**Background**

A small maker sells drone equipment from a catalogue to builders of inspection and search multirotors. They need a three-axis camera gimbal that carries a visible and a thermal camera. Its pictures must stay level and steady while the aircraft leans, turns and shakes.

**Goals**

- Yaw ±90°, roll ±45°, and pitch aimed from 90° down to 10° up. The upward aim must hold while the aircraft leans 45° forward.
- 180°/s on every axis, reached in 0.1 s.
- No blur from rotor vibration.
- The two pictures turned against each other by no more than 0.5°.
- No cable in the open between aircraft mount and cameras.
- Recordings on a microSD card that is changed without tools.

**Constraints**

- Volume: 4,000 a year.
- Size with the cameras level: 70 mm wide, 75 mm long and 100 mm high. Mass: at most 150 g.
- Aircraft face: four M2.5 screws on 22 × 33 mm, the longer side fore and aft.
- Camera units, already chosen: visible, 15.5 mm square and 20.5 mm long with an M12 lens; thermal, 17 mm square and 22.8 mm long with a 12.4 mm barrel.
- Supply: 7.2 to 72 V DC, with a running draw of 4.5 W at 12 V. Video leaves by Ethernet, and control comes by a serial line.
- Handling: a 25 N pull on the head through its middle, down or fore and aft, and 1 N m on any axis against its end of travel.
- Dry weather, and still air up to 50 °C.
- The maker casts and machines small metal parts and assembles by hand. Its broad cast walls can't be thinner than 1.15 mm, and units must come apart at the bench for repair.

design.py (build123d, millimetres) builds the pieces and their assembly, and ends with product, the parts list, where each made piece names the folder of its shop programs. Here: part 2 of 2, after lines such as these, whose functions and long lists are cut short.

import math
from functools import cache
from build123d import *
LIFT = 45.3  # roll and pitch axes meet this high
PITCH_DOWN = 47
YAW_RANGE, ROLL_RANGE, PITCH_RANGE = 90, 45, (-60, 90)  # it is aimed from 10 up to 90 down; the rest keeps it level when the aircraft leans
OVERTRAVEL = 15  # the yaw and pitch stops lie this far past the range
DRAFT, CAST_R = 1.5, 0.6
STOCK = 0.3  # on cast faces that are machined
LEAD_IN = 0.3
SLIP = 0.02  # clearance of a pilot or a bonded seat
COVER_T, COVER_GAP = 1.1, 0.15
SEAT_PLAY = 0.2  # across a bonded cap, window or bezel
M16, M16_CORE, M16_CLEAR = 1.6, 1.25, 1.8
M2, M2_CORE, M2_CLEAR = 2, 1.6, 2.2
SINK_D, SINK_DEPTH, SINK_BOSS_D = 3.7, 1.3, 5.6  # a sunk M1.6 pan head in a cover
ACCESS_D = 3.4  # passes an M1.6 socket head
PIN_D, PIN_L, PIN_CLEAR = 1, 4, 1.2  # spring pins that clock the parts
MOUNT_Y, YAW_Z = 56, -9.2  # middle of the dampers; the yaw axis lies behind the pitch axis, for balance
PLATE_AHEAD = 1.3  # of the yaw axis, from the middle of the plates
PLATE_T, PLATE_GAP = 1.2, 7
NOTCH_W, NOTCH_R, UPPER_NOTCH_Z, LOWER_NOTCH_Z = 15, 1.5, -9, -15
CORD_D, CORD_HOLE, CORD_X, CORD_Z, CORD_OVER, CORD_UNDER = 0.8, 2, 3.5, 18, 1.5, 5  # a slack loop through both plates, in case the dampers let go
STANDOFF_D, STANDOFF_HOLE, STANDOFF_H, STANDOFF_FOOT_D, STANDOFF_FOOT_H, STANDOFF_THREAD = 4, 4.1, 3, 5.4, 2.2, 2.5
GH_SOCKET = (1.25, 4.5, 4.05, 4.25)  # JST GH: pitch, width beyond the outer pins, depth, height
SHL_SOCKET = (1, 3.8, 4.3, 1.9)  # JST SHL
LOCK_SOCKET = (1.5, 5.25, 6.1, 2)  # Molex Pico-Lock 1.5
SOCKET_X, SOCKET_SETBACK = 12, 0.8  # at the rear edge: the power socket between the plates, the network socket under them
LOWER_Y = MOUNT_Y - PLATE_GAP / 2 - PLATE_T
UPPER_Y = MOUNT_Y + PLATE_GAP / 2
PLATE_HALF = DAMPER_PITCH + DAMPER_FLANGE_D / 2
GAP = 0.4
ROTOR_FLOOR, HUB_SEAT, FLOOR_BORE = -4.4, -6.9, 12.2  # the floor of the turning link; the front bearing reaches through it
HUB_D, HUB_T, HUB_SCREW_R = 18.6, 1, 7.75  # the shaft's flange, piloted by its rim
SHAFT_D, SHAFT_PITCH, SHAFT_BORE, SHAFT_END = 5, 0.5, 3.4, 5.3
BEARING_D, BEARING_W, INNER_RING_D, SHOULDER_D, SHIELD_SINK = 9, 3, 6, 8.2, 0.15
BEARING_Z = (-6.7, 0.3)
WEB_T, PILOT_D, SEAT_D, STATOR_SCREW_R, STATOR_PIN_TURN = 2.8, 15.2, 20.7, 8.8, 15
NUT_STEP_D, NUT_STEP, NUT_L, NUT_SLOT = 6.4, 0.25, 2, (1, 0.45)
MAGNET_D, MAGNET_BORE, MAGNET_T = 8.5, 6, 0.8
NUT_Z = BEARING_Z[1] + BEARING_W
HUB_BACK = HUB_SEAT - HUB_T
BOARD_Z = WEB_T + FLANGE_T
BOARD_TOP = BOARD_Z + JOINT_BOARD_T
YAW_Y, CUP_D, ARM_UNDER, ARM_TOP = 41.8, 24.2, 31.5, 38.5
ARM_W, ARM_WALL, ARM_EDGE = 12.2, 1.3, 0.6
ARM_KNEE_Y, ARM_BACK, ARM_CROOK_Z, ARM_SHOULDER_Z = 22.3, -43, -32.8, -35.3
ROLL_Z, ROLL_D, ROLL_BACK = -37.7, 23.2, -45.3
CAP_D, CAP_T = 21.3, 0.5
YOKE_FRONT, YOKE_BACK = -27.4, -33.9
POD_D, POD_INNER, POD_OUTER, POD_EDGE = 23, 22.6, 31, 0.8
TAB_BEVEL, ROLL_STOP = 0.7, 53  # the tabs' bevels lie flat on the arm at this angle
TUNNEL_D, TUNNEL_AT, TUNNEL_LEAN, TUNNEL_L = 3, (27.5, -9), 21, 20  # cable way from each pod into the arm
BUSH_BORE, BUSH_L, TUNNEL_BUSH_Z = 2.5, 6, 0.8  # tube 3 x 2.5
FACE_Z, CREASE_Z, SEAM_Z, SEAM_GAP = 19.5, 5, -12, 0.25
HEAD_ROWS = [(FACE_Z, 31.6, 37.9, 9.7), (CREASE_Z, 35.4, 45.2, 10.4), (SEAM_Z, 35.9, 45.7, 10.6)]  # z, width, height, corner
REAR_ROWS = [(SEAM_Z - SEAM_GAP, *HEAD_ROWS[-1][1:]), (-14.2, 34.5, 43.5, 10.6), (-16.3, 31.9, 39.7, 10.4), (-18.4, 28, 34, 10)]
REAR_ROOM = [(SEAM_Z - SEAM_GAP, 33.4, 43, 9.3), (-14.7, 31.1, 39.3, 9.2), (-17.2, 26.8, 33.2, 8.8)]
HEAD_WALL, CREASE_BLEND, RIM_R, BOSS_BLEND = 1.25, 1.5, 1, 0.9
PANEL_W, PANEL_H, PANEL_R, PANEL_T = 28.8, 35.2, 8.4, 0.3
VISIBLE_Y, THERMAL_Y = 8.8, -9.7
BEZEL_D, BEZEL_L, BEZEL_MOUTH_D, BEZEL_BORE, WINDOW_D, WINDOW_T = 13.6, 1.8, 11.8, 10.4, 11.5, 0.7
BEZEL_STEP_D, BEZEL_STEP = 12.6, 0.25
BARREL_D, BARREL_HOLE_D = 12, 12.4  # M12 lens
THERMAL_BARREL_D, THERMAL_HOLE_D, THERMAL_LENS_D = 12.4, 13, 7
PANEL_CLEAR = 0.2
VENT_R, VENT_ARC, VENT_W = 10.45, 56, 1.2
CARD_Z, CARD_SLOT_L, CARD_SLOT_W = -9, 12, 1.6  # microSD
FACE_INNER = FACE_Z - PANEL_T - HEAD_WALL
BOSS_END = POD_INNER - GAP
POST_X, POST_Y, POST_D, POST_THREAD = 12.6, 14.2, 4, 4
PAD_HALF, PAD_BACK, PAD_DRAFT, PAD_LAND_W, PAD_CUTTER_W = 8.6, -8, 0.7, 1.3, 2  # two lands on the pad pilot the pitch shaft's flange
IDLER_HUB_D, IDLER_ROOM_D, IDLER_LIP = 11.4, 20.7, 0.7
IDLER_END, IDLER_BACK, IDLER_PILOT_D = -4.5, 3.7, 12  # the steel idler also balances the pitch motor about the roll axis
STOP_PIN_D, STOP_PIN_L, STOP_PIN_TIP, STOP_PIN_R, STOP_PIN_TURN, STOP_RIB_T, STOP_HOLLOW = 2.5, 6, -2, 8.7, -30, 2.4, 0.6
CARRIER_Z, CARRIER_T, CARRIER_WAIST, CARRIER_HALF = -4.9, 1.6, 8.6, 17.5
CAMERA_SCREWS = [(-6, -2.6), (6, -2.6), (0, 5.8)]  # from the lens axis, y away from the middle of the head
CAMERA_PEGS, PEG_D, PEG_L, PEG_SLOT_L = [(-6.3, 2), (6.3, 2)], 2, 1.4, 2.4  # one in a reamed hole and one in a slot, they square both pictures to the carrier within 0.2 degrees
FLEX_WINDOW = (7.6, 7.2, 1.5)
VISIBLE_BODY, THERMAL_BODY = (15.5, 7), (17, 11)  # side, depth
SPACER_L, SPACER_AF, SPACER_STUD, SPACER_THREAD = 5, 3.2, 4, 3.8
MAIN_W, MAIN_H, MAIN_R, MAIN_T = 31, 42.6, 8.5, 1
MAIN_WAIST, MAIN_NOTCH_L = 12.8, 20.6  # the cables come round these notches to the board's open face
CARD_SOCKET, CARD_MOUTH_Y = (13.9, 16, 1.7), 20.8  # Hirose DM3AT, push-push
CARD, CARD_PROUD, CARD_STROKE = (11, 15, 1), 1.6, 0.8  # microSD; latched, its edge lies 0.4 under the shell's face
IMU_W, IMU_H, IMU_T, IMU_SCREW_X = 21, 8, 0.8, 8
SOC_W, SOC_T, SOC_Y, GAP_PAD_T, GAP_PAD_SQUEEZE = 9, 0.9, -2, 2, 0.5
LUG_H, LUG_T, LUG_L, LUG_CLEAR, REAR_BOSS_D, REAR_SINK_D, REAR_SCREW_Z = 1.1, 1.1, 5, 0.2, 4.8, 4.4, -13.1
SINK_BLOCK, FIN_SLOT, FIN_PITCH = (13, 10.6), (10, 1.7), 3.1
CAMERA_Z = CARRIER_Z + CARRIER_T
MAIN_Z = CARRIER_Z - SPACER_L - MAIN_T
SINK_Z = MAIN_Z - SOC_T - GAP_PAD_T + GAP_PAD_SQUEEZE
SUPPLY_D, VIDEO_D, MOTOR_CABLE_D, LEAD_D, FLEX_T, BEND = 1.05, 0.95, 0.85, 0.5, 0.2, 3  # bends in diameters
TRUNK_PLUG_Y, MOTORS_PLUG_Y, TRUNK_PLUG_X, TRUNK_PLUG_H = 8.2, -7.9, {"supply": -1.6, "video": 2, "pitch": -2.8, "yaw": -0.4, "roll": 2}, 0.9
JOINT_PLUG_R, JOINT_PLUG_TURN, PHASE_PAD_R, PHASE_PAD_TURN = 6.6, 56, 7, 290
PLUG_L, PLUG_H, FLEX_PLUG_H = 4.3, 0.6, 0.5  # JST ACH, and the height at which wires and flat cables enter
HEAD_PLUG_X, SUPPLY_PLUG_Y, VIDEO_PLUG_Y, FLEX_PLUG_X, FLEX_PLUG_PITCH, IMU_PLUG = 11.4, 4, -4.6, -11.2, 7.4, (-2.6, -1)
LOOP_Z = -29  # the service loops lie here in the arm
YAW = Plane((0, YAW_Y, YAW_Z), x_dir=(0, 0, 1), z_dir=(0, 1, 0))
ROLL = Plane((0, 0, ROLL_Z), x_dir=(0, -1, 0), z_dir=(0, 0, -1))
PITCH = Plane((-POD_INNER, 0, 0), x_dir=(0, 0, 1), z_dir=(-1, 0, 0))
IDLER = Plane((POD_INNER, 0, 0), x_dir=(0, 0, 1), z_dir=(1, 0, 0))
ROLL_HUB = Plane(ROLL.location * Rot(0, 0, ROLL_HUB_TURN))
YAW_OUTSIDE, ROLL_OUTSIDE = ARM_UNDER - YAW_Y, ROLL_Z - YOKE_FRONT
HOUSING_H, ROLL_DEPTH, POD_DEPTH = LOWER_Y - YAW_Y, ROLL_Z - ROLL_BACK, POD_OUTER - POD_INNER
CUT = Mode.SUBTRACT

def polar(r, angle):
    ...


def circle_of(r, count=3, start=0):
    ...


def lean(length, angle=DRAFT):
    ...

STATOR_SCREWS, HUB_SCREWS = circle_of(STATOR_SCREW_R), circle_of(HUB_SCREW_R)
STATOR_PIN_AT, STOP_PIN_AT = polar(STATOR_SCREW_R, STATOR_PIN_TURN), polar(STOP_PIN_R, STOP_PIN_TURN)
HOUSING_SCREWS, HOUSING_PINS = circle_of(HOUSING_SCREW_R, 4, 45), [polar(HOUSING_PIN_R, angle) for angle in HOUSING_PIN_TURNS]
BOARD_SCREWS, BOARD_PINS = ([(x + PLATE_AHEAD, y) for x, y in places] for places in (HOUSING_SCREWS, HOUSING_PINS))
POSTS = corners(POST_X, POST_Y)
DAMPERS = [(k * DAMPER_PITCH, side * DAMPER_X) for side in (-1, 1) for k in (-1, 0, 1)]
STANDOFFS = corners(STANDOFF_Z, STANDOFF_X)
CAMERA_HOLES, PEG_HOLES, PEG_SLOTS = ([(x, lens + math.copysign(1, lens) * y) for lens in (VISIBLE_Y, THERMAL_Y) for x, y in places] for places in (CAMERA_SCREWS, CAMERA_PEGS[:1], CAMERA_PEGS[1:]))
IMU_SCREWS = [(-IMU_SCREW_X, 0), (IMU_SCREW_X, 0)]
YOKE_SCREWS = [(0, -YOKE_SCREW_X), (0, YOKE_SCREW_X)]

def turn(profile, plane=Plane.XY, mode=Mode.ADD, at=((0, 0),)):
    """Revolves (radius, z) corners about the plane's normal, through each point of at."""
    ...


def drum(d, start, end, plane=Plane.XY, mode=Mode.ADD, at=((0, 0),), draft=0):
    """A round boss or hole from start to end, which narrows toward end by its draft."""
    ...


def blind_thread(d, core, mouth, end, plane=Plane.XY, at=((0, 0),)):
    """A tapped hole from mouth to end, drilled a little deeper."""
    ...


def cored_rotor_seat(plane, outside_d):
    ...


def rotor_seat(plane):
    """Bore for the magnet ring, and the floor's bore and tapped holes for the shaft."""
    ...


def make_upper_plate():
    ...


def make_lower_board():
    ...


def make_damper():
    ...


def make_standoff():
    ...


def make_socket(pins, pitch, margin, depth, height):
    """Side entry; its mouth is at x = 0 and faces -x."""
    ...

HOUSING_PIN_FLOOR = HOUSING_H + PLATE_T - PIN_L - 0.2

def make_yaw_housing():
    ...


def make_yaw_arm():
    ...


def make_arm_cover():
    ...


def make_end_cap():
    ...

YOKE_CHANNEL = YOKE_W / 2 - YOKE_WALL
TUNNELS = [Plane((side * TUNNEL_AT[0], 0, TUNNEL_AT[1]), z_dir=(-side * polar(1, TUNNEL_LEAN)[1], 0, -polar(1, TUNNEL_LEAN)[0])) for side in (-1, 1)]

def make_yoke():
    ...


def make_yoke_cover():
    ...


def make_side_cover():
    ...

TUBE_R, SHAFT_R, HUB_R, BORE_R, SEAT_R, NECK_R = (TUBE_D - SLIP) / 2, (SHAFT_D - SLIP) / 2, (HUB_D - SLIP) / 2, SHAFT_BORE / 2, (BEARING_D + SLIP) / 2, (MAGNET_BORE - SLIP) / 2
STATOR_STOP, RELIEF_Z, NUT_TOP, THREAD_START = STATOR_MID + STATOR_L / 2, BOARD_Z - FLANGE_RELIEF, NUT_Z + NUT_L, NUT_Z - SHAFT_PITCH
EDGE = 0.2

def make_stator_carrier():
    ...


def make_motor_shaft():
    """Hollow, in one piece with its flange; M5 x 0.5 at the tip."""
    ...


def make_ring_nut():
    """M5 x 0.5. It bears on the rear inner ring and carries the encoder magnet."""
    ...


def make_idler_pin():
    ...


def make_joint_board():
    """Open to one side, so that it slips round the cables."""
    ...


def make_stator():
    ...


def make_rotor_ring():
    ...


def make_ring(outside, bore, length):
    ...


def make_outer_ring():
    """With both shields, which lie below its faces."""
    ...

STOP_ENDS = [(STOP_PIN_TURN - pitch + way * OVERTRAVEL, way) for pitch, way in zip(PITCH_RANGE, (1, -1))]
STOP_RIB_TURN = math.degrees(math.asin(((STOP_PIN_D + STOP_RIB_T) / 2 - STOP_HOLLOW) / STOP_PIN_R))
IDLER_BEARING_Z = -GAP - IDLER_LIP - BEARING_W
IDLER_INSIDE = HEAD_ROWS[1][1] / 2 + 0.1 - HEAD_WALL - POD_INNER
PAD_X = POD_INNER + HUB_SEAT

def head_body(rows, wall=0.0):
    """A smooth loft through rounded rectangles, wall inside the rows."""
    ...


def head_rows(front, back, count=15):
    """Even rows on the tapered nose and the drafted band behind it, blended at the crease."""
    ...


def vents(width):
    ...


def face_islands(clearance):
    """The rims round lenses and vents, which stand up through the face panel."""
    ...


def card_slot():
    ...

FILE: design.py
@cache
def front_shell_casting():
    side = HEAD_ROWS[1][1] / 2
    with BuildPart() as shell:
        add(head_body(head_rows(FACE_Z, SEAM_Z - 3)))
        fillet(shell.edges().group_by(Axis.Z)[-1], RIM_R)
        for boss in (PITCH, IDLER):
            drum(POD_D + 2 * lean(BOSS_END - PAD_X, 1), HUB_SEAT, -GAP, boss, draft=1)
            fillet([e for e in shell.edges(Select.NEW) if side - 1.5 < abs(e.center().X) < side + 1 and e.bounding_box().size.X < 2], BOSS_BLEND)
        split(bisect_by=Plane.XY.offset(SEAM_Z))
        # The room inside, less four screw posts and the pad for the pitch hub
        with BuildPart(mode=CUT) as room:
            add(head_body(head_rows(FACE_INNER, SEAM_Z - 1), HEAD_WALL))
            fillet(room.edges().group_by(Axis.Z)[-1], CAST_R)
            for x, y in POSTS:
                drum(POST_D, CAMERA_Z, FACE_Z, mode=CUT, at=[(x, y)], draft=-0.6)
                with BuildSketch(Plane.XY.offset(CAMERA_Z + 0.5)):
                    with Locations(Pos(x, y) * Rot(0, 0, math.degrees(math.atan2(y / 2, x))) * Pos(POST_D, 0)):
                        Rectangle(2 * POST_D, HEAD_WALL)
                extrude(amount=FACE_Z - CAMERA_Z, taper=-1.5, mode=CUT)
            with BuildSketch(Plane.XY.offset(PAD_BACK)):
                with Locations((-PAD_X + STOCK, 0)):
                    Rectangle(4, 2 * PAD_HALF, align=(Align.MAX, Align.CENTER))
                    with GridLocations(0, 2 * PAD_HALF - PAD_LAND_W, 1, 2):
                        Rectangle(HUB_T, PAD_LAND_W)
            extrude(amount=FACE_Z - PAD_BACK, taper=-PAD_DRAFT, mode=CUT)
            drum(BEZEL_D + 2.7, FACE_Z, FACE_Z - BEZEL_L - HEAD_WALL, mode=CUT, at=[(0, VISIBLE_Y)], draft=3)
        # Face: recess for the panel, lens openings and vents
        with BuildSketch(Plane.XY.offset(FACE_Z)):
            RectangleRounded(PANEL_W + 2 * PANEL_CLEAR, PANEL_H + 2 * PANEL_CLEAR, PANEL_R + PANEL_CLEAR)
            add(face_islands(0), mode=CUT)
        extrude(amount=-PANEL_T, mode=CUT)
        extrude(Plane.XY.offset(FACE_Z) * vents(VENT_W), FACE_INNER - FACE_Z - 0.1, mode=CUT)
        drum(BEZEL_D + SEAT_PLAY, FACE_Z, FACE_Z - BEZEL_L, mode=CUT, at=[(0, VISIBLE_Y)])
        drum(BARREL_HOLE_D, FACE_Z, FACE_INNER - 2, mode=CUT, at=[(0, VISIBLE_Y)])
        drum(THERMAL_HOLE_D, FACE_Z, FACE_INNER - 0.1, mode=CUT, at=[(0, THERMAL_Y)])
        add(card_slot(), mode=CUT)
        cored_rotor_seat(PITCH, POD_D)
        # Idler boss: a hub for the bearing and two stop ribs
        with BuildPart(mode=CUT) as trough:
            floor = side + 0.4 - POD_INNER
            drum(IDLER_ROOM_D, -GAP, floor, IDLER, draft=2)
            drum(IDLER_HUB_D + 0.3, floor, -GAP, IDLER, CUT, draft=2)
            fillet(trough.edges().filter_by(GeomType.CIRCLE).group_by(Axis.X)[0], CAST_R)
            for angle, way in STOP_ENDS:
                with BuildSketch(IDLER.offset(floor)):
                    with PolarLocations(POD_D / 3, 1, angle + way * STOP_RIB_TURN):
                        Rectangle(POD_D / 3, STOP_RIB_T + 0.2)
                extrude(amount=-floor - GAP - 0.1, taper=2, mode=CUT)
        drum(STOP_PIN_D + 2 * lean(-GAP - STOP_PIN_TIP, 1), -GAP, STOP_PIN_TIP - 1, IDLER, CUT, [polar(STOP_PIN_R, angle) for angle, _ in STOP_ENDS], draft=1)
        drum(SHOULDER_D - 2 * STOCK, -GAP, floor, IDLER, CUT, draft=2)
    return shell.part


def make_front_shell():
    lip, inside = -GAP - IDLER_LIP, IDLER_INSIDE
    with BuildPart() as shell:
        add(front_shell_casting())
        rotor_seat(PITCH)
        drum(HUB_D, HUB_SEAT, HUB_SEAT - PAD_CUTTER_W, PITCH, CUT)
        # The idler bearing goes in from inside, against a lip
        turn([(0, -GAP), (SHOULDER_D / 2, -GAP), (SHOULDER_D / 2, lip), (SEAT_R, lip), (SEAT_R, inside + LEAD_IN), (SEAT_R + 1.5 * LEAD_IN, inside - LEAD_IN / 2), (0, inside - LEAD_IN / 2)], IDLER, CUT)
        drum(ACCESS_D, -GAP, HUB_SEAT - 0.5, IDLER, CUT, HUB_SCREWS)  # the pitch shaft's screws are driven through these
        blind_thread(M2, M2_CORE, CAMERA_Z, CAMERA_Z + POST_THREAD, at=POSTS)
    return shell.part


def make_rear_shell():
    seam, back = REAR_ROWS[0], REAR_ROWS[-1]
    with BuildPart() as shell:
        add(head_body(REAR_ROWS))
        fillet(shell.edges().group_by(Axis.Z)[0], 2)
        with BuildPart(mode=CUT) as room:
            add(head_body(REAR_ROOM))
            fillet(room.edges().group_by(Axis.Z)[0], 1)
            drum(REAR_SINK_D + 2 * HEAD_WALL + 0.6, back[0], REAR_SCREW_Z + 0.8, mode=CUT, at=POSTS, draft=2)
            with BuildSketch(Plane.XY.offset(SINK_Z)):  # takes the processor's heat
                with Locations((0, SOC_Y)):
                    RectangleRounded(*SINK_BLOCK, 1)
            extrude(amount=back[0] - SINK_Z, taper=-3, mode=CUT)
        for k, across in enumerate(seam[1:3] * 2):  # four lugs locate it in the front shell
            face = across / 2 - HEAD_WALL - LUG_CLEAR
            with BuildSketch(Plane.XZ.rotated((0, 0, 90 * k))):
                Polygon((face, seam[0] + LUG_H), (face - LUG_T, seam[0] + LUG_H), (face - LUG_T - 0.2, seam[0] - 3.2), (face + 0.4, seam[0] - 1.2), (face + 0.4, seam[0]), (face + 0.05, seam[0]), align=None)
            extrude(amount=LUG_L / 2, both=True)
        drum(REAR_BOSS_D, REAR_SCREW_Z, MAIN_Z, at=POSTS, draft=2)
        drum(REAR_SINK_D + 0.4, back[0], REAR_SCREW_Z, mode=CUT, at=POSTS, draft=2)
        drum(M2_CLEAR + 0.3, REAR_SCREW_Z, MAIN_Z, mode=CUT, at=POSTS, draft=2)
        with BuildSketch(Plane.XY.offset(back[0])):  # cooling slots
            with Locations((0, SOC_Y)):
                with GridLocations(0, FIN_PITCH, 1, 3):
                    SlotOverall(FIN_SLOT[0], FIN_SLOT[1] + 0.3)
        extrude(amount=SINK_Z - back[0] - 1.5, taper=3, mode=CUT)
    return shell.part


def make_face_panel():
    with BuildPart() as panel:
        with BuildSketch():
            RectangleRounded(PANEL_W, PANEL_H, PANEL_R)
            add(face_islands(PANEL_CLEAR), mode=CUT)
        extrude(amount=PANEL_T)
    return panel.part


BEZEL_MOUTH = [(BEZEL_STEP_D / 2, BEZEL_L), (BEZEL_STEP_D / 2, BEZEL_L - BEZEL_STEP), (BEZEL_MOUTH_D / 2, BEZEL_L - BEZEL_STEP),
               (BEZEL_BORE / 2, WINDOW_T + LEAD_IN), (BEZEL_BORE / 2, WINDOW_T)]
BEZEL_OUTSIDE = [(BEZEL_D / 2 - EDGE, BEZEL_L), (BEZEL_D / 2, BEZEL_L - EDGE), (BEZEL_D / 2, 0)]
WINDOW_SEAT_D = WINDOW_D + SEAT_PLAY


def make_lens_bezel():
    with BuildPart() as bezel:
        turn([*reversed(BEZEL_OUTSIDE), *BEZEL_MOUTH, (WINDOW_SEAT_D / 2, WINDOW_T), (WINDOW_SEAT_D / 2, 0)])
    return bezel.part


def make_block(width, height, thickness, corner=0.3):
    with BuildPart() as block:
        with BuildSketch():
            RectangleRounded(width, height, corner)
        extrude(amount=thickness)
    return block.part


def make_window():
    with BuildPart() as window:
        drum(WINDOW_D, 0, WINDOW_T)
    return window.part


def make_lens(d, rim, crown):
    with BuildPart() as lens:
        with BuildSketch(Plane.XZ):
            with BuildLine():
                Polyline((0, rim + crown), (0, 0), (d / 2, 0), (d / 2, rim))
                TangentArc((0, rim + crown), (d / 2, rim), tangent=(1, 0))
            make_face()
        revolve(axis=Axis.Z)
    return lens.part


VISIBLE_L, THERMAL_L = FACE_Z - BEZEL_L - 0.5 - CAMERA_Z, FACE_Z - CAMERA_Z
VISIBLE_LENS_D, VISIBLE_LENS_DEPTH, THERMAL_LENS_DEPTH, CAMERA_THREAD = 5, 1.2, 3.2, 3.5
PEG_R = (PEG_D - SLIP) / 2
PEG = [(0, 0), (PEG_R, 0), (PEG_R, LEAD_IN - PEG_L), (PEG_R - LEAD_IN, -PEG_L), (0, -PEG_L)]


def make_visible_camera():
    side, depth = VISIBLE_BODY
    with BuildPart() as camera:
        add(make_block(side, side, depth, 1))
        drum(BARREL_D, depth, VISIBLE_L)
        turn([(0, VISIBLE_L), (BARREL_D / 2 - 1, VISIBLE_L), (VISIBLE_LENS_D / 2, VISIBLE_L - 0.5), (VISIBLE_LENS_D / 2, VISIBLE_L - VISIBLE_LENS_DEPTH), (0, VISIBLE_L - VISIBLE_LENS_DEPTH)], mode=CUT)
        drum(M16, 0, CAMERA_THREAD, mode=CUT, at=CAMERA_SCREWS)
        turn(PEG, at=CAMERA_PEGS)
    return camera.part


def make_thermal_core():
    side, depth = THERMAL_BODY
    r, front, lens = THERMAL_BARREL_D / 2, THERMAL_L, THERMAL_LENS_D / 2
    with BuildPart() as core:
        add(make_block(side, side, depth, 1.5))
        drum(THERMAL_BARREL_D, depth, front)
        # The barrel's mouth, its retaining ring and the cone down to the lens
        turn([(0, front), (r - 0.7, front), (r - 0.7, front - 0.8), (r - 1, front - 0.8), (r - 1, front - 0.3), (r - 1.6, front - 0.3),
              (lens + 0.3, front - 1.8), (lens, front - 1.8), (lens, front - THERMAL_LENS_DEPTH), (0, front - THERMAL_LENS_DEPTH)], mode=CUT)
        drum(1.1, front - 0.6, front, mode=CUT, at=circle_of(r, 4, 45))
        with BuildSketch(Plane.XY.offset(front)):
            Rectangle(2 * (r - 0.85), 0.9, rotation=60)
        extrude(amount=-1, mode=CUT)
        drum(M16, 0, CAMERA_THREAD, mode=CUT, at=[(x, -y) for x, y in CAMERA_SCREWS])
        turn(PEG, at=[(x, -y) for x, y in CAMERA_PEGS])
    return core.part


def make_camera_carrier():
    ear = 2.4
    with BuildPart() as carrier:
        with BuildSketch() as outline:
            RectangleRounded(2 * CARRIER_WAIST, 2 * CARRIER_HALF, 1)
            with Locations((0, POST_Y), (0, -POST_Y)):
                SlotCenterToCenter(2 * POST_X, 2 * ear)
            SlotCenterToCenter(2 * IMU_SCREW_X, 2 * ear)
            with Locations((0, VISIBLE_Y), (0, THERMAL_Y)):
                RectangleRounded(*FLEX_WINDOW, mode=CUT)
            with Locations(*PEG_SLOTS):
                SlotOverall(PEG_SLOT_L, PEG_D, mode=CUT)
        extrude(amount=CARRIER_T)
        drum(M2_CLEAR, 0, CARRIER_T, mode=CUT, at=POSTS)
        drum(M16_CLEAR, 0, CARRIER_T, mode=CUT, at=CAMERA_HOLES)
        drum(PEG_D, 0, CARRIER_T, mode=CUT, at=PEG_HOLES)
        drum(M16, 0, CARRIER_T, mode=CUT, at=IMU_SCREWS)
    return carrier.part


def make_processor_board():
    with BuildPart() as board:
        with BuildSketch():
            RectangleRounded(MAIN_W, MAIN_H, MAIN_R)
            with Locations((-MAIN_WAIST - MAIN_W / 2, 0), (MAIN_WAIST + MAIN_W / 2, 0)):
                RectangleRounded(MAIN_W, MAIN_NOTCH_L, 1, mode=CUT)
        extrude(amount=MAIN_T)
        drum(M2_CLEAR, 0, MAIN_T, mode=CUT, at=POSTS)
    return board.part


def make_card_socket():
    """Its mouth is at y = 0 and faces +y."""
    with BuildPart() as socket:
        Box(*CARD_SOCKET, align=(Align.CENTER, Align.MAX, Align.MIN))
        with Locations((0, 0, CARD_Z - MAIN_Z - MAIN_T)):
            Box(CARD[0] + 0.3, CARD[1] - CARD_PROUD + CARD_STROKE, CARD[2] + 0.1, align=(Align.CENTER, Align.MAX, Align.CENTER), mode=CUT)  # as deep as the push that latches and frees the card
    return socket.part


def make_inertial_board():
    with BuildPart() as board:
        add(make_block(IMU_W, IMU_H, IMU_T, 2))
        drum(M16_CLEAR, 0, IMU_T, mode=CUT, at=IMU_SCREWS)
    return board.part


def make_spacer():
    with BuildPart() as spacer:
        with BuildSketch():
            RegularPolygon(SPACER_AF / 2, 6, major_radius=False)
        extrude(amount=SPACER_L)
        drum(M2, 0, -SPACER_STUD)
        drum(M2, SPACER_L, SPACER_L - SPACER_THREAD, mode=CUT)
    return spacer.part


def make_pan_screw(d, length):
    """ISO 7045."""
    high = 0.8 * d
    with BuildPart() as screw:
        turn([(0, -length), (0.38 * d, -length), (d / 2, 0.12 * d - length), (d / 2, 0), (d, 0), (d, high), (0, high)])
        fillet(screw.edges().group_by(Axis.Z)[-1], 0.45 * d)
        with BuildSketch(Plane.XY.offset(high)):
            Rectangle(d, d / 4)
            Rectangle(d / 4, d)
        extrude(amount=-high / 2, mode=CUT)
    return screw.part


def make_cap_screw(d, head, length):
    """ISO 4762."""
    with BuildPart() as screw:
        turn([(0, -length), (0.38 * d, -length), (d / 2, 0.12 * d - length), (d / 2, 0), (head / 2, 0), (head / 2, d - 0.15), (head / 2 - 0.1, d), (0, d)])
        with BuildSketch(Plane.XY.offset(d)):
            RegularPolygon(0.75, 6, major_radius=False)
        extrude(amount=-d / 2, mode=CUT)
    return screw.part


def make_pin(d, length):
    with BuildPart() as pin:
        drum(d, 0, length)
        chamfer(pin.edges().filter_by(GeomType.CIRCLE), d / 10)
    return pin.part


if __name__ == "__main__":
    links = Pos(0, 0, LIFT)
    head = links * Rot(PITCH_DOWN, 0, 0)
    yaw, roll, pitch, idler = (links * plane.location for plane in (YAW, ROLL, PITCH, IDLER))
    stators = [yaw, roll, pitch]
    rotors = [yaw, links * ROLL_HUB.location, head * PITCH.location]
    lower, middle, upper = (yaw * Pos(-PLATE_AHEAD, 0, y - YAW_Y) for y in (LOWER_Y, MOUNT_Y, UPPER_Y))
    over = Rot(180, 0, 0)

    damper, standoff, cap, spacer, side_cover = make_damper(), make_standoff(), make_end_cap(), make_spacer(), make_side_cover()
    carrier, shaft, nut, joint_board = make_stator_carrier(), make_motor_shaft(), make_ring_nut(), make_joint_board()
    stator, rotor_ring, magnet = make_stator(), make_rotor_ring(), make_ring(MAGNET_D, MAGNET_BORE, MAGNET_T)
    inner_ring, outer_ring = make_ring(INNER_RING_D, SHAFT_D, BEARING_W), make_outer_ring()
    bush, clocking_pin = make_ring(TUNNEL_D - SLIP, BUSH_BORE, BUSH_L), make_pin(PIN_D, PIN_L)
    cover_screw, camera_screw, housing_screw, shell_screw = make_pan_screw(M16, 3), make_pan_screw(M16, 4), make_pan_screw(M2, 5), make_pan_screw(M2, 6)
    sensor_screw, flange_screw, stator_screw = (make_cap_screw(M16, 3, length) for length in (2.5, 3, 5))

    assembly = Compound(children=[
        upper * make_upper_plate(),  # Upper plate-1
        *[upper * Pos(*p) * standoff for p in STANDOFFS],  # Standoff
        *[middle * Pos(*p) * damper for p in DAMPERS],  # Damper
        lower * make_lower_board(),  # Lower board-1
        lower * Pos(LOWER_NOTCH_Z + SOCKET_SETBACK, 0, PLATE_T) * make_socket(3, *GH_SOCKET),  # Serial socket-1
        lower * Pos(SOCKET_SETBACK - PLATE_HALF, -SOCKET_X) * over * make_socket(5, *SHL_SOCKET),  # Network socket-1
        lower * Pos(SOCKET_SETBACK - PLATE_HALF, SOCKET_X, PLATE_T) * make_socket(2, *LOCK_SOCKET),  # Power socket-1
        yaw * make_yaw_housing(),  # Yaw housing-1
        *[lower * Pos(*p, PLATE_T) * housing_screw for p in BOARD_SCREWS],  # Housing screw
        links * make_yaw_arm(),  # Yaw arm-1
        links * make_arm_cover(),  # Arm cover-1
        links * make_yoke(),  # Yoke-1
        links * make_yoke_cover(),  # Yoke cover-1
        *[links * Rot(0, 0, angle) * side_cover for angle in (0, 180)],  # Side cover
        *[roll * Pos(*p, ROLL_OUTSIDE + SINK_DEPTH) * over * cover_screw for p in YOKE_SCREWS],  # Cover screw
        *[place * Pos(0, 0, depth - CAP_T) * cap for place, depth in ((roll, ROLL_DEPTH), (pitch, POD_DEPTH), (idler, POD_DEPTH))],  # End cap
        *[place * Pos(*STATOR_PIN_AT) * clocking_pin for place in stators],  # Clocking pin
        *[yaw * Pos(*p, HOUSING_PIN_FLOOR) * clocking_pin for p in HOUSING_PINS],  # Housing pin
        *[place * carrier for place in stators],  # Stator carrier
        *[place * stator for place in stators],  # Stator
        *[place * Pos(0, 0, BOARD_Z) * joint_board for place in stators],  # Joint board
        *[place * Pos(*p, BOARD_TOP) * stator_screw for place in stators for p in STATOR_SCREWS],  # Stator screw
        *[place * Pos(0, 0, z) * outer_ring for place in stators for z in BEARING_Z],  # Bearing outer ring
        *[place * Pos(0, 0, z) * inner_ring for place in rotors for z in BEARING_Z],  # Bearing inner ring
        *[place * rotor_ring for place in rotors],  # Rotor ring
        *[place * shaft for place in rotors],  # Motor shaft
        *[place * Pos(*p, HUB_BACK) * over * flange_screw for place in rotors for p in HUB_SCREWS],  # Hub screw
        *[place * nut for place in rotors],  # Ring nut
        *[place * Pos(0, 0, NUT_Z + NUT_STEP) * magnet for place in rotors],  # Encoder magnet
        *[links * tunnel.location * Pos(0, 0, TUNNEL_BUSH_Z) * bush for tunnel in TUNNELS],  # Cable bush
        idler * make_idler_pin(),  # Idler pin-1
        *[idler * Pos(*p, IDLER_BACK) * flange_screw for p in STATOR_SCREWS],  # Idler screw
        idler * Pos(*STOP_PIN_AT, STOP_PIN_TIP) * make_pin(STOP_PIN_D, STOP_PIN_L),  # Stop pin-1
        idler * Pos(0, 0, IDLER_BEARING_Z) * outer_ring,  # Bearing outer ring-7
        idler * Pos(0, 0, IDLER_BEARING_Z) * inner_ring,  # Bearing inner ring-7
        head * make_front_shell(),  # Front shell-1
        head * make_rear_shell(),  # Rear shell-1
        head * Pos(0, 0, FACE_Z - PANEL_T) * make_face_panel(),  # Face panel-1
        head * Pos(0, VISIBLE_Y, FACE_Z - BEZEL_L) * make_lens_bezel(),  # Lens bezel-1
        head * Pos(0, VISIBLE_Y, FACE_Z - BEZEL_L) * make_window(),  # Window-1
        head * Pos(0, VISIBLE_Y, CAMERA_Z) * make_visible_camera(),  # Visible camera-1
        head * Pos(0, VISIBLE_Y, CAMERA_Z + VISIBLE_L - VISIBLE_LENS_DEPTH) * make_lens(VISIBLE_LENS_D, 0.7, 0.6),  # Visible lens-1
        head * Pos(0, THERMAL_Y, CAMERA_Z) * make_thermal_core(),  # Thermal core-1
        head * Pos(0, THERMAL_Y, FACE_Z - THERMAL_LENS_DEPTH) * make_lens(THERMAL_LENS_D, 1.2, 1.1),  # Thermal lens-1
        head * Pos(0, 0, CARRIER_Z) * make_camera_carrier(),  # Camera carrier-1
        *[head * Pos(*p, CARRIER_Z) * over * camera_screw for p in CAMERA_HOLES],  # Camera screw
        head * Pos(0, 0, CARRIER_Z) * over * make_inertial_board(),  # Inertial board-1
        *[head * Pos(*p, CARRIER_Z - IMU_T) * over * sensor_screw for p in IMU_SCREWS],  # Sensor screw
        *[head * Pos(*p, CARRIER_Z) * over * spacer for p in POSTS],  # Spacer
        head * Pos(0, 0, MAIN_Z) * make_processor_board(),  # Processor board-1
        head * Pos(0, CARD_MOUTH_Y, MAIN_Z + MAIN_T) * make_card_socket(),  # Card socket-1
        head * Pos(0, SOC_Y, MAIN_Z - SOC_T) * make_block(SOC_W, SOC_W, SOC_T),  # Video processor-1
        head * Pos(0, SOC_Y, SINK_Z) * make_block(SOC_W, SOC_W, GAP_PAD_T),  # Gap pad-1
        *[head * Pos(*p, REAR_SCREW_Z) * over * shell_screw for p in POSTS],  # Shell screw
    ])

    def copies(piece, *numbers):
        return [f"{piece}-{n}" for n in numbers]

    def three(piece, k):
        return copies(piece, 3 * k - 2, 3 * k - 1, 3 * k)

    def stator_side(k):
        """The fixed half of motor k (1 yaw, 2 roll, 3 pitch)."""
        return [f"Stator carrier-{k}", f"Stator-{k}", f"Joint board-{k}", f"Clocking pin-{k}", *copies("Bearing outer ring", 2 * k - 1, 2 * k), *three("Stator screw", k)]

    def rotor_side(k):
        pieces = ("Rotor ring", "Motor shaft", "Ring nut", "Encoder magnet")
        return [*(f"{piece}-{k}" for piece in pieces), *copies("Bearing inner ring", 2 * k - 1, 2 * k), *three("Hub screw", k)]

    def motor_joins(k, fixed_link, turning_link):
        """All four bearing rings are bonded, and cure under a weight of 10 N that sets the preload; the nut is then run down on them and locked."""
        return [[f"Clocking pin-{k}", fixed_link, "press"], [f"Stator-{k}", f"Stator carrier-{k}", "glue"], [f"Rotor ring-{k}", turning_link, "glue"],
                [f"Encoder magnet-{k}", f"Ring nut-{k}", "glue"],
                *([ring, f"Stator carrier-{k}", "glue"] for ring in copies("Bearing outer ring", 2 * k - 1, 2 * k)),
                *([ring, f"Motor shaft-{k}", "glue"] for ring in copies("Bearing inner ring", 2 * k - 1, 2 * k))]

    def way(place, sign=1):
        return list(Plane(place).z_dir * sign)

    def point(place, *p):
        return list((place * Pos(*p)).position)

    def put(names, place, sign=1, travel=12):
        return {"put": [names] if isinstance(names, str) else names, "from": way(place, sign), "travel": travel}

    def bearing(n):
        return [f"Bearing outer ring-{n}", f"Bearing inner ring-{n}"]

    def stator_steps(k):
        """The stator unit is built aside, goes over the shaft and its cables into its seat, and is retained and covered by its board."""
        place = stators[k - 1]
        return [{"group": f"stator unit {k}", "steps": [{"put": [f"Stator carrier-{k}"]}, put(bearing(2 * k - 1), place, -1), put(bearing(2 * k), place), put(f"Stator-{k}", place, -1)]},
                {"group": f"nut {k}", "steps": [{"put": [f"Ring nut-{k}"]}, put(f"Encoder magnet-{k}", place)]},
                put(f"Clocking pin-{k}", place), put(f"@stator unit {k}", place, travel=20), put(f"@nut {k}", place), put(f"Joint board-{k}", place), put(three("Stator screw", k), place)]

    def rotor_steps(k):
        place = rotors[k - 1]
        return [put(f"Rotor ring-{k}", place), put(f"Motor shaft-{k}", place, -1, 18), put(three("Hub screw", k), place, -1)]

    def from_behind(names, *moves):
        """Into the back of the head, which hangs in the yoke: moves along the head's axes, and then clear of it upward."""
        return {"put": names, "path": [*(list((head * Pos(*move)).position - head.position) for move in moves), [0, 45, 0]]}

    def cable(d, *runs, finish="black plastic"):
        """Runs of (body, place, corners) in turn; each corner is rounded to BEND diameters."""
        marks = [(body, (place * Pos(*p)).position) for body, place, points in runs for p in points]
        through = [[marks[0][0], list(marks[0][1]), list((marks[1][1] - marks[0][1]).normalized())]]
        for (_, a), (body, b), (_, c) in zip(marks, marks[1:], marks[2:]):
            come, go = (b - a).normalized(), (c - b).normalized()
            reach = lean(1.02 * BEND * d, come.get_angle(go) / 2)
            through += [[body, list(b - come * reach), list(come)], [body, list(b + go * reach), list(go)]] if reach > 0.1 else [[body, list(b), list(go)]]
        through.append([marks[-1][0], list(marks[-1][1]), list((marks[-1][1] - marks[-2][1]).normalized())])
        return {"d": d, "finish": finish, "through": through}

    plug_level = HOUSING_H - TRUNK_PLUG_H

    def under_cover(d):
        """The level at which a cable runs between a shaft's flange and the cover."""
        return ROLL_OUTSIDE + COVER_T + d / 2 + 0.05

    def through_yaw(d, name, turn, lane):
        """From its plug under the lower board down the yaw shaft, where the four cables twist a quarter turn, and out into the arm."""
        top, middle, bottom = (polar(0.8, turn - twist) for twist in (0, 45, 90))
        return [("base", yaw, [(TRUNK_PLUG_X[name], TRUNK_PLUG_Y if top[1] > 0 else MOTORS_PLUG_Y, plug_level), (*top, plug_level), (*top, NUT_Z)]),
                ("arm", yaw, [(*middle, -1), (*bottom, BEARING_Z[0] + 2), (*bottom, under_cover(d)), (bottom[0] - 3.5, lane, under_cover(d)), (-HUB_D / 2 - 0.3, lane, under_cover(d))])]

    def down_the_arm(d, lane, loop, climb=0):
        """One full turn as a service loop, then down the leg to the slot in the roll board."""
        side, level, leg = math.copysign(loop, lane), YAW_Y + under_cover(d) + climb, ARM_BACK + ARM_WALL + 1.3
        turns = [(x * side, level + 0.3 * k + 0.15, LOOP_Z + z * loop) for k, (x, z) in enumerate(((1, -1), (-1, -1), (-1, 1), (1, 1)))]
        return ("arm", links, [(side, level, LOOP_Z + 4.6), *turns, (side, level + 1.15, ARM_CROOK_Z - 1.9 + climb / 3), (1.2 * lane, ARM_KNEE_Y, leg), (lane, SEAT_D / 2, leg)])

    def through_roll(d, lane, turn):
        """Over the roll board and forward through the shaft, twisting toward the yoke's arms."""
        level, row = ROLL_DEPTH - CAP_T - d / 2 - 0.05, (0.1, 0.33 - lane)
        twist = [(*polar(0.72, turn - 50 * k), 1 - 1.8 * k) for k in range(4)]
        return [("arm", roll, [(-4.6, -lane, level), (*row, level), (*row, 2.7), twist[0]]), ("yoke", roll, [*twist[1:], (*twist[-1][:2], under_cover(d))])]

    def along_the_yoke(d, side, way, lane):
        """Past the cover's screw, above or below it, and up the drilled way into a pod."""
        beside, low = way * (YOKE_CHANNEL - 0.7), YOKE_BACK + ARM_WALL + 1.6
        bend, foot = (TUNNELS[1].from_local_coords((0, 0, TUNNEL_L + beyond)) for beyond in (3.4, -3))
        return ("yoke", links, [(side * 8.7, beside, ROLL_Z - under_cover(d)), (side * 12.6, beside, low), (side * 15.6, beside, low), (side * bend.X, way * 1.3, bend.Z), (side * foot.X, lane, foot.Z)])

    def into_head(lane, plug_y):
        """Through the idler, and round the processor board's edge to its open face."""
        wall, level = MAIN_W / 2 - 0.2, MAIN_Z - PLUG_H
        return [("yoke", links, [(TUNNEL_AT[0] - lean(TUNNEL_AT[1], TUNNEL_LEAN), lane, 0), (POD_INNER + 1, lane, 0)]),
                ("head", head, [(POD_INNER + IDLER_END + 0.6, lane, 0), (wall, lane, 0), (wall, plug_y, level), (HEAD_PLUG_X, plug_y, level)])]

    def into_joint_plug(body, place, *before):
        level, plug = BOARD_TOP + PLUG_H, place * Rot(0, 0, JOINT_PLUG_TURN)
        return [(body, place, [(*p, level) for p in before]), (body, plug, [(JOINT_PLUG_R, PLUG_L / 2 + 4, level), (JOINT_PLUG_R, PLUG_L / 2, level)])]

    def flat_cable(slot, *start):
        """Out to the processor board's notch, and round its edge into socket -1, 0 or 1."""
        y, edge, level = slot * FLEX_PLUG_PITCH, -MAIN_WAIST - 0.9, MAIN_Z - FLEX_PLUG_H
        return cable(FLEX_T, ("head", head, [*start, (-CARRIER_WAIST, y, start[-1][2]), (edge, y, start[-1][2]), (edge, y, level), (FLEX_PLUG_X, y, level)]), finish="#b5651d plastic")

    def made(name, material, finish, **more):
        return {name: {"folder": name.lower().replace(" ", "_"), "material": material, "finish": finish, **more}}

    def tapped(d, pitch, points, depth):
        return [{"male": False, "d": d, "pitch": pitch, "from": [x, y, 0], "to": [x, y, depth]} for x, y in points]

    def shaft_thread(male, start, end):
        return {"threads": [{"male": male, "d": SHAFT_D, "pitch": SHAFT_PITCH, "from": [0, 0, start], "to": [0, 0, end]}]}

    def screw(size):
        """The patch locks it against the rotors' shaking."""
        return {"bought": f"{size} nylon patch", "finish": "blackened steel"}

    PAINT, MATT_BLACK, BLACK = "#434447 paint", "#2b2c2e paint", "#151516 plastic"
    BLACK_MASK, GREEN_MASK = "#1d2022 plastic", "#1c6b3a plastic"
    MOTOR = "frameless brushless gimbal motor 1503, 9N12P, 7.6 V, 11.5 ohm, 8.9 mNm/A"
    BEARING = "ball bearing MR95ZZ 5x9x3"
    SPRING_PIN = {"bought": "coiled spring pin ISO 8750 1x4", "material": "spring steel", "finish": "steel", "grams": 0.02}
    VISIBLE = "camera module 2560x1440, 1/2.7 inch, M12 lens 3 mm F2.0, 3.3 V 0.3 W"
    THERMAL = "uncooled thermal camera core 384x288, 7 mm F1.0 lens, 3.3 V 0.5 W"
    head_copies = ["Front shell-1", "Rear shell-1", "Face panel-1", "Lens bezel-1", "Window-1", "Visible camera-1", "Visible lens-1", "Thermal core-1", "Thermal lens-1",
                   "Camera carrier-1", "Inertial board-1", "Processor board-1", "Card socket-1", "Video processor-1", "Gap pad-1", "Bearing outer ring-7",
                   *copies("Camera screw", *range(1, 7)), *copies("Sensor screw", 1, 2), *copies("Spacer", 1, 2, 3, 4), *copies("Shell screw", 1, 2, 3, 4)]

    product = {
        "name": "Three-axis drone gimbal with visible and thermal camera",
        "yearly": 4000,
        "pieces": {
            **made("Upper plate", "FR4", BLACK_MASK),
            **made("Lower board", "FR4", BLACK_MASK),
            **made("Damper", "silicone", "black rubber"),
            **made("Yaw housing", "aluminium 6061-T6", PAINT),
            **made("Yaw arm", "aluminium A380", PAINT),
            **made("Arm cover", "PC-ABS", "#262628 plastic"),
            **made("Yoke", "aluminium A380", PAINT),
            **made("Yoke cover", "PC-ABS", BLACK),
            **made("Side cover", "PC-ABS", "#434447 plastic"),
            **made("End cap", "PC", "#55555a plastic"),
            **made("Stator carrier", "aluminium 6061-T6", "aluminium"),
            **made("Motor shaft", "aluminium 7075-T6", "aluminium", **shaft_thread(True, SHAFT_END, THREAD_START)),
            **made("Ring nut", "brass C360", "brass", **shaft_thread(False, NUT_Z, NUT_TOP)),
            **made("Idler pin", "stainless steel 303", "stainless steel"),
            **made("Joint board", "FR4", GREEN_MASK),
            **made("Front shell", "aluminium A380", PAINT),
            **made("Rear shell", "aluminium A380", PAINT),
            **made("Face panel", "PC", "#0b0b0c plastic"),
            **made("Lens bezel", "aluminium 6061-T6", MATT_BLACK),
            **made("Camera carrier", "aluminium 5052-H32", "aluminium"),
            **made("Processor board", "FR4", GREEN_MASK),
            **made("Inertial board", "FR4", GREEN_MASK),
            "Standoff": {"bought": "solder-in standoff M2.5, tinned brass", "material": "brass", "finish": "tin", "grams": 0.6,
                         "threads": [{"male": False, "d": STANDOFF_THREAD, "pitch": 0.45, "from": [0, 0, PLATE_T + STANDOFF_H], "to": [0, 0, -STANDOFF_FOOT_H]}]},
            "Serial socket": {"bought": "socket JST GH SM03B-GHS-TB, 1.25 mm", "material": "PA6", "finish": "#eee8da plastic", "grams": 0.12},
            "Network socket": {"bought": "socket JST SHL SM05B-SHLS-TF, 1 mm", "material": "PA6", "finish": "#eee8da plastic", "grams": 0.1},
            "Power socket": {"bought": "power socket Molex Pico-Lock 504050-0291, 1.5 mm, 150 V 3 A", "material": "PA6", "finish": BLACK, "grams": 0.1},
            "Stator": {"bought": MOTOR, "material": "steel", "finish": "copper", "grams": 1.9},
            "Rotor ring": {"bought": MOTOR, "material": "steel", "finish": "nickel", "grams": 1.9},
            "Bearing outer ring": {"bought": BEARING, "material": "bearing steel 100Cr6", "finish": "steel", "grams": 0.36},
            "Bearing inner ring": {"bought": BEARING, "material": "bearing steel 100Cr6", "finish": "steel", "grams": 0.22},
            "Encoder magnet": {"bought": "ring magnet NdFeB 8.5x6x0.8, magnetised across", "material": "steel", "finish": "nickel", "grams": 0.17},
            "Clocking pin": SPRING_PIN,
            "Housing pin": SPRING_PIN,
            "Stop pin": {"bought": "ISO2338 2.5x6", "finish": "steel"},
            "Cable bush": {"bought": "bush of nylon tube 3x2.5, 6 long", "material": "PA12", "finish": "white plastic", "grams": 0.01},
            "Window": {"bought": "coated glass window 11.5x0.7", "material": "glass", "finish": "clear", "grams": 0.18},
            "Visible camera": {"bought": VISIBLE, "material": "PC", "finish": BLACK, "grams": 3.8, "threads": tapped(M16, 0.35, CAMERA_SCREWS, CAMERA_THREAD)},
            "Visible lens": {"bought": VISIBLE, "material": "glass", "finish": "#3a3620 plastic", "grams": 0.05},
            "Thermal core": {"bought": THERMAL, "material": "aluminium", "finish": MATT_BLACK, "grams": 7.5, "threads": tapped(M16, 0.35, [(x, -y) for x, y in CAMERA_SCREWS], CAMERA_THREAD)},
            "Thermal lens": {"bought": THERMAL, "material": "glass", "finish": "chrome", "grams": 0.35},
            "Video processor": {"bought": "video processor Rockchip RV1103G1, with 64 MB DDR2 and Ethernet PHY, QFN88 9x9, 1.2 W", "material": "epoxy", "finish": BLACK, "grams": 0.2},
            "Card socket": {"bought": "microSD socket Hirose DM3AT-SF-PEJM5", "material": "stainless steel 304", "finish": "stainless steel", "grams": 0.4},
            "Gap pad": {"bought": "self-adhesive thermal gap pad 9x9x2, 6 W/mK", "material": "silicone", "finish": "#7f9cc0 rubber", "grams": 0.4},
            "Spacer": {"bought": "hexagon spacer M2x5, male-female, aluminium, nylon patch", "material": "aluminium", "finish": "aluminium", "grams": 0.12,
                       "threads": [{"male": True, "d": M2, "pitch": 0.4, "from": [0, 0, 0], "to": [0, 0, -SPACER_STUD]},
                                   {"male": False, "d": M2, "pitch": 0.4, "from": [0, 0, SPACER_L], "to": [0, 0, SPACER_L - SPACER_THREAD]}]},
            "Housing screw": screw("ISO7045 M2x5"),
            "Stator screw": screw("ISO4762 M1.6x5"),
            "Idler screw": screw("ISO4762 M1.6x3"),
            "Hub screw": screw("ISO4762 M1.6x3"),
            "Cover screw": screw("ISO7045 M1.6x3"),
            "Sensor screw": screw("ISO4762 M1.6x2.5"),
            "Camera screw": screw("ISO7045 M1.6x4"),
            "Shell screw": screw("ISO7045 M2x6"),
        },
        "bodies": {
            "base": ["Upper plate-1", "Lower board-1", "Yaw housing-1", *stator_side(1)],
            "arm": ["Yaw arm-1", "Arm cover-1", "End cap-1", *rotor_side(1), *stator_side(2)],
            "yoke": ["Yoke-1", "Yoke cover-1", *copies("Side cover", 1, 2), *copies("Cover screw", 1, 2), *copies("End cap", 2, 3), *rotor_side(2), *stator_side(3),
                     "Idler pin-1", "Stop pin-1", "Bearing inner ring-7", *three("Idler screw", 1), *copies("Cable bush", 1, 2)],
            "head": [*head_copies, *rotor_side(3)],
        },
        "joins": [
            *([standoff_name, "Upper plate-1", "solder"] for standoff_name in copies("Standoff", 1, 2, 3, 4)),
            *([name, plate, "snap"] for name in copies("Damper", *range(1, 7)) for plate in ("Upper plate-1", "Lower board-1")),  # the soft flanges are pulled through the holes
            *([f"{name} socket-1", "Lower board-1", "solder"] for name in ("Serial", "Network", "Power")),
            *([name, "Yaw housing-1", "press"] for name in copies("Housing pin", 1, 2)),
            # Rings and nuts are set in a retaining compound that lets go when warmed, and caps and covers in a silicone that peels
            *motor_joins(1, "Yaw housing-1", "Yaw arm-1"), *motor_joins(2, "Yaw arm-1", "Yoke-1"), *motor_joins(3, "Yoke-1", "Front shell-1"),
            ["End cap-1", "Yaw arm-1", "glue"], ["End cap-2", "Yoke-1", "glue"], ["End cap-3", "Yoke-1", "glue"], ["Arm cover-1", "Yaw arm-1", "glue"],
            *([f"{piece}-{k}", "Yoke-1", "glue"] for k in (1, 2) for piece in ("Side cover", "Cable bush")),
            ["Stop pin-1", "Yoke-1", "press"], ["Bearing outer ring-7", "Front shell-1", "glue"],  # its inner ring floats along the idler
            ["Face panel-1", "Front shell-1", "glue"], ["Lens bezel-1", "Front shell-1", "glue"], ["Window-1", "Lens bezel-1", "glue"],
            ["Card socket-1", "Processor board-1", "solder"], ["Video processor-1", "Processor board-1", "solder"], ["Gap pad-1", "Rear shell-1", "glue"],
        ],
        "joints": [
            {"name": "yaw", "type": "hinge", "on": "base", "moves": "arm", "at": point(yaw, 0, 0, 0), "axis": [0, 1, 0], "range": [-YAW_RANGE, YAW_RANGE]},
            {"name": "roll", "type": "hinge", "on": "arm", "moves": "yoke", "at": point(roll, 0, 0, 0), "axis": [0, 0, 1], "range": [-ROLL_RANGE, ROLL_RANGE]},
            {"name": "pitch", "type": "hinge", "on": "yoke", "moves": "head", "at": point(links, 0, 0, 0), "axis": [1, 0, 0], "range": [limit - PITCH_DOWN for limit in PITCH_RANGE]},
        ],
        "stops": [{"joint": joint, "at": at, "between": between} for joint, ends, between in (
            ("yaw", (-YAW_RANGE - OVERTRAVEL, YAW_RANGE + OVERTRAVEL), ["Yaw arm-1", "Yaw housing-1"]),
            ("roll", (-ROLL_STOP, ROLL_STOP), ["Yoke-1", "Yaw arm-1"]),
            ("pitch", (PITCH_RANGE[0] - OVERTRAVEL - PITCH_DOWN, PITCH_RANGE[1] + OVERTRAVEL - PITCH_DOWN), ["Front shell-1", "Stop pin-1"])) for at in ends],
        # Direct drives: 8.9 mN m/A gives 2.8 mN m at 0.31 A, and 5.2 at 0.58 A, for which a joint takes 0.49 A from its 8 V rail.
        # The links are balanced: hanging level, roll and pitch hold 0.4 mN m at most; reaching 180 deg/s in 0.1 s asks 1.7 more of yaw, 1 of roll and 0.5 of pitch.
        "drives": [{"joint": name, "by": [f"Stator-{k}", f"Rotor ring-{k}"], "rated": 0.0028, "peak": 0.0052, "speed": 180, "brake": False}
                   for k, name in enumerate(("yaw", "roll", "pitch"), 1)],
        "tools": [{"on": "Front shell-1", "at": point(head, 0, 0, FACE_Z), "payload_kg": 0}],  # it carries only its own cameras
        # Supply: 7.2 to 72 V at the power socket, 4.5 W, through a 2.5 A fuse, a suppressor, a soft-start transistor and two blocking diodes. There is no switch and no stop button.
        # Two rails of 8 V 1 A on the lower board: one for roll and pitch, one for yaw and the head (0.36 A). Below 9 V they follow the supply, less 1 V.
        # 3.3 V on each joint board: its controller and the two Hall sensors that read the encoder magnet. Its three-phase driver (5 A peak) feeds the stator leads.
        # 3.3 V, 1.8 V and 0.9 V, 2 A each, on the processor board: video processor, gimbal controller, card, both cameras and the inertial board (one flat cable each).
        # The supply cable (five wires) also carries the serial port and the bus on which the gimbal controller commands the joints; the video cable is two twisted pairs.
        # The wires come crimped and tested. They pass the bores with bare contacts, which then click into their plugs and can be unlatched again; silicone holds them in each channel, and covers them in the slit below the arm cover
        "cables": [
            cable(SUPPLY_D, *through_yaw(SUPPLY_D, "supply", 135, 0.55), down_the_arm(SUPPLY_D, 0.55, 3.25), *through_roll(SUPPLY_D, 0.55, 360), along_the_yoke(SUPPLY_D, 1, 1, 0.55), *into_head(0.55, SUPPLY_PLUG_Y)),
            cable(VIDEO_D, *through_yaw(VIDEO_D, "video", 45, -0.5), down_the_arm(VIDEO_D, -0.5, 3, 2.2), *through_roll(VIDEO_D, -0.5, 120), along_the_yoke(VIDEO_D, 1, -1, -0.55), *into_head(-0.55, VIDEO_PLUG_Y)),
            cable(MOTOR_CABLE_D, ("base", yaw, [*((TRUNK_PLUG_X["yaw"], MOTORS_PLUG_Y + y, plug_level) for y in (0, 1.4)), (-2.7, -3, BOARD_TOP + 1.55),  # a service loop round the other cables
                                                *((2.7 * x, 2.7 * y, BOARD_TOP + 1.55 - 0.3 * k) for k, (x, y) in enumerate(((-1, 1), (1, 1), (1, -1), (-1, -1))))]), *into_joint_plug("base", yaw, (-2.9, 1.5))),
            cable(MOTOR_CABLE_D, *through_yaw(MOTOR_CABLE_D, "roll", 315, -3.9), down_the_arm(MOTOR_CABLE_D, -1.5, 3.95, 2.25), *into_joint_plug("arm", roll, (-5.9, 1.5), (-2.9, 1.5))),
            cable(MOTOR_CABLE_D, *through_yaw(MOTOR_CABLE_D, "pitch", 225, 3.9), down_the_arm(MOTOR_CABLE_D, 1.52, 4.2), *through_roll(MOTOR_CABLE_D, 1.52, 240),
                  along_the_yoke(MOTOR_CABLE_D, -1, 1, 0), *into_joint_plug("yoke", pitch, (-6.1, 0), (-3.2, 0))),
            *(cable(LEAD_D, (body, place, [(*polar(PHASE_PAD_R, PHASE_PAD_TURN), z) for z in (-0.2, BOARD_Z)]), finish="copper") for body, place in zip(("base", "arm", "yoke"), stators)),
            *(flat_cable(slot, (0, y, CAMERA_Z), (0, y, CARRIER_Z - 2.4)) for slot, y in ((1, VISIBLE_Y), (-1, THERMAL_Y))),
            # The nylon cord that ties the plates together; its knot lies on the upper plate, between the two ends
            cable(CORD_D, ("base", upper, [(CORD_Z, x, PLATE_T + CORD_OVER) for x in (0.5, CORD_X)]), ("base", lower, [(CORD_Z, x, -CORD_UNDER) for x in (CORD_X, -CORD_X)]),
                  ("base", upper, [(CORD_Z, x, PLATE_T + CORD_OVER) for x in (-CORD_X, -0.5)])),
            flat_cable(0, (*IMU_PLUG, CARRIER_Z - IMU_T - FLEX_PLUG_H), *((IMU_PLUG[0], IMU_PLUG[1] - 1.8, CARRIER_Z - IMU_T - z) for z in (FLEX_PLUG_H, 2.4))),
        ],
        # From the head outward; no cover goes on before its cables lie under it, and each plug is in the open when it is made
        "order": [
            # The supply, video and pitch cables are drawn through the roll shaft and the bushes, and laid in the open yoke
            {"put": ["Yoke-1"]}, *(put(f"Cable bush-{k}", tunnel.location, -1) for k, tunnel in enumerate(TUNNELS, 1)), *rotor_steps(2),
            put("Yoke cover-1", links), put(copies("Cover screw", 1, 2), links), put("Side cover-1", idler), put("Side cover-2", pitch),
            {"group": "bezel", "steps": [{"put": ["Lens bezel-1"]}, put("Window-1", head, -1)]},
            {"group": "front shell", "steps": [
                {"put": ["Front shell-1"]}, put("Rotor ring-3", pitch), {"put": bearing(7), "path": [[-10, 0, 0], way(head, -25)]}, put("@bezel", head), put("Face panel-1", head)]},
            # The empty shell goes between the pods, and its shaft in from inside
            put("@front shell", links, travel=45), from_behind(["Motor shaft-3"], (14.5, 0, 0), (0, 0, -23)), put(three("Hub screw", 3), idler, travel=50),
            *stator_steps(3), put("End cap-2", pitch),
            put("Stop pin-1", idler), put("Idler pin-1", idler, travel=16), put(three("Idler screw", 1), idler), put("End cap-3", idler),
            {"group": "cameras", "steps": [
                {"put": ["Camera carrier-1"]}, put(["Visible camera-1", "Visible lens-1"], head), put(["Thermal core-1", "Thermal lens-1"], head),
                put(copies("Camera screw", *range(1, 7)), head, -1), put("Inertial board-1", head, -1), put(copies("Sensor screw", 1, 2), head, -1)]},
            from_behind(["@cameras"], (0, 0, -14), (0, 6.2, -6.5), (0, 0, -15)), put(copies("Spacer", 1, 2, 3, 4), head, -1, 10),
            # All five plugs are made on the back of the processor board, as it lies in the shell
            {"group": "processor", "steps": [{"put": ["Processor board-1"]}, put("Card socket-1", head), put("Video processor-1", head, -1)]}, from_behind(["@processor"], (0, 0, -4.2), (0, 25, 0)),
            {"group": "rear shell", "steps": [{"put": ["Rear shell-1"]}, put("Gap pad-1", head)]}, from_behind(["@rear shell"], (0, 0, -2.2), (0, 25, 0)),
            put(copies("Shell screw", 1, 2, 3, 4), head, -1, 8),
            # The cables, and that of the roll motor, are laid in the open arm and drawn up through the yaw shaft
            {"group": "arm", "steps": [{"put": ["Yaw arm-1"]}, *rotor_steps(1)]}, put("@arm", roll, travel=80), *stator_steps(2), put("End cap-1", roll),
            {"group": "housing", "steps": [{"put": ["Yaw housing-1"]}, put(copies("Housing pin", 1, 2), yaw)]}, put("@housing", yaw), *stator_steps(1),
            # The lower board is plugged standing beside the housing, on 18 mm of slack, which is then drawn back into the arm's loops
            {"group": "mount", "steps": [
                {"put": ["Lower board-1"]}, put(["Serial socket-1", "Power socket-1"], yaw), put("Network socket-1", yaw, -1), put(copies("Damper", *range(1, 7)), yaw)]},
            put("@mount", yaw), put(copies("Housing screw", 1, 2, 3, 4), yaw), {"put": ["Arm cover-1"], "path": [[0, -1.2, 0], [0, 0, 1.4], [40, 0, 0]]},
            {"group": "upper plate", "steps": [{"put": ["Upper plate-1"]}, put(copies("Standoff", 1, 2, 3, 4), yaw, -1)]}, put("@upper plate", yaw),
        ],
        "show": [
            {"move": {"pitch": PITCH_RANGE[0] - PITCH_DOWN}, "seconds": 1}, {"move": {"yaw": 70, "pitch": -20}, "seconds": 1.2}, {"move": {"yaw": -70, "roll": 30}, "seconds": 1.6},
            {"move": {"yaw": 0, "roll": -30, "pitch": PITCH_RANGE[1] - PITCH_DOWN}, "seconds": 1.3}, {"move": {"roll": 0, "pitch": 0}, "seconds": 0.9},
        ],
        "stands": False,
        "mounted": copies("Standoff", 1, 2, 3, 4),
        "spec": {"grams": 117, "volts": 12, "watts": 4.5, "size": [62, None, None], "mates": [["Standoff-1", "M2.5"]],
                 # A hand pulls at the head, or turns a link against its stop
                 "loads": [{"on": "Front shell-1", "newtons": 25, "way": [0, -1, 0]}, *({"joint": name, "newton_metres": 1} for name in ("yaw", "roll", "pitch"))]},
    }
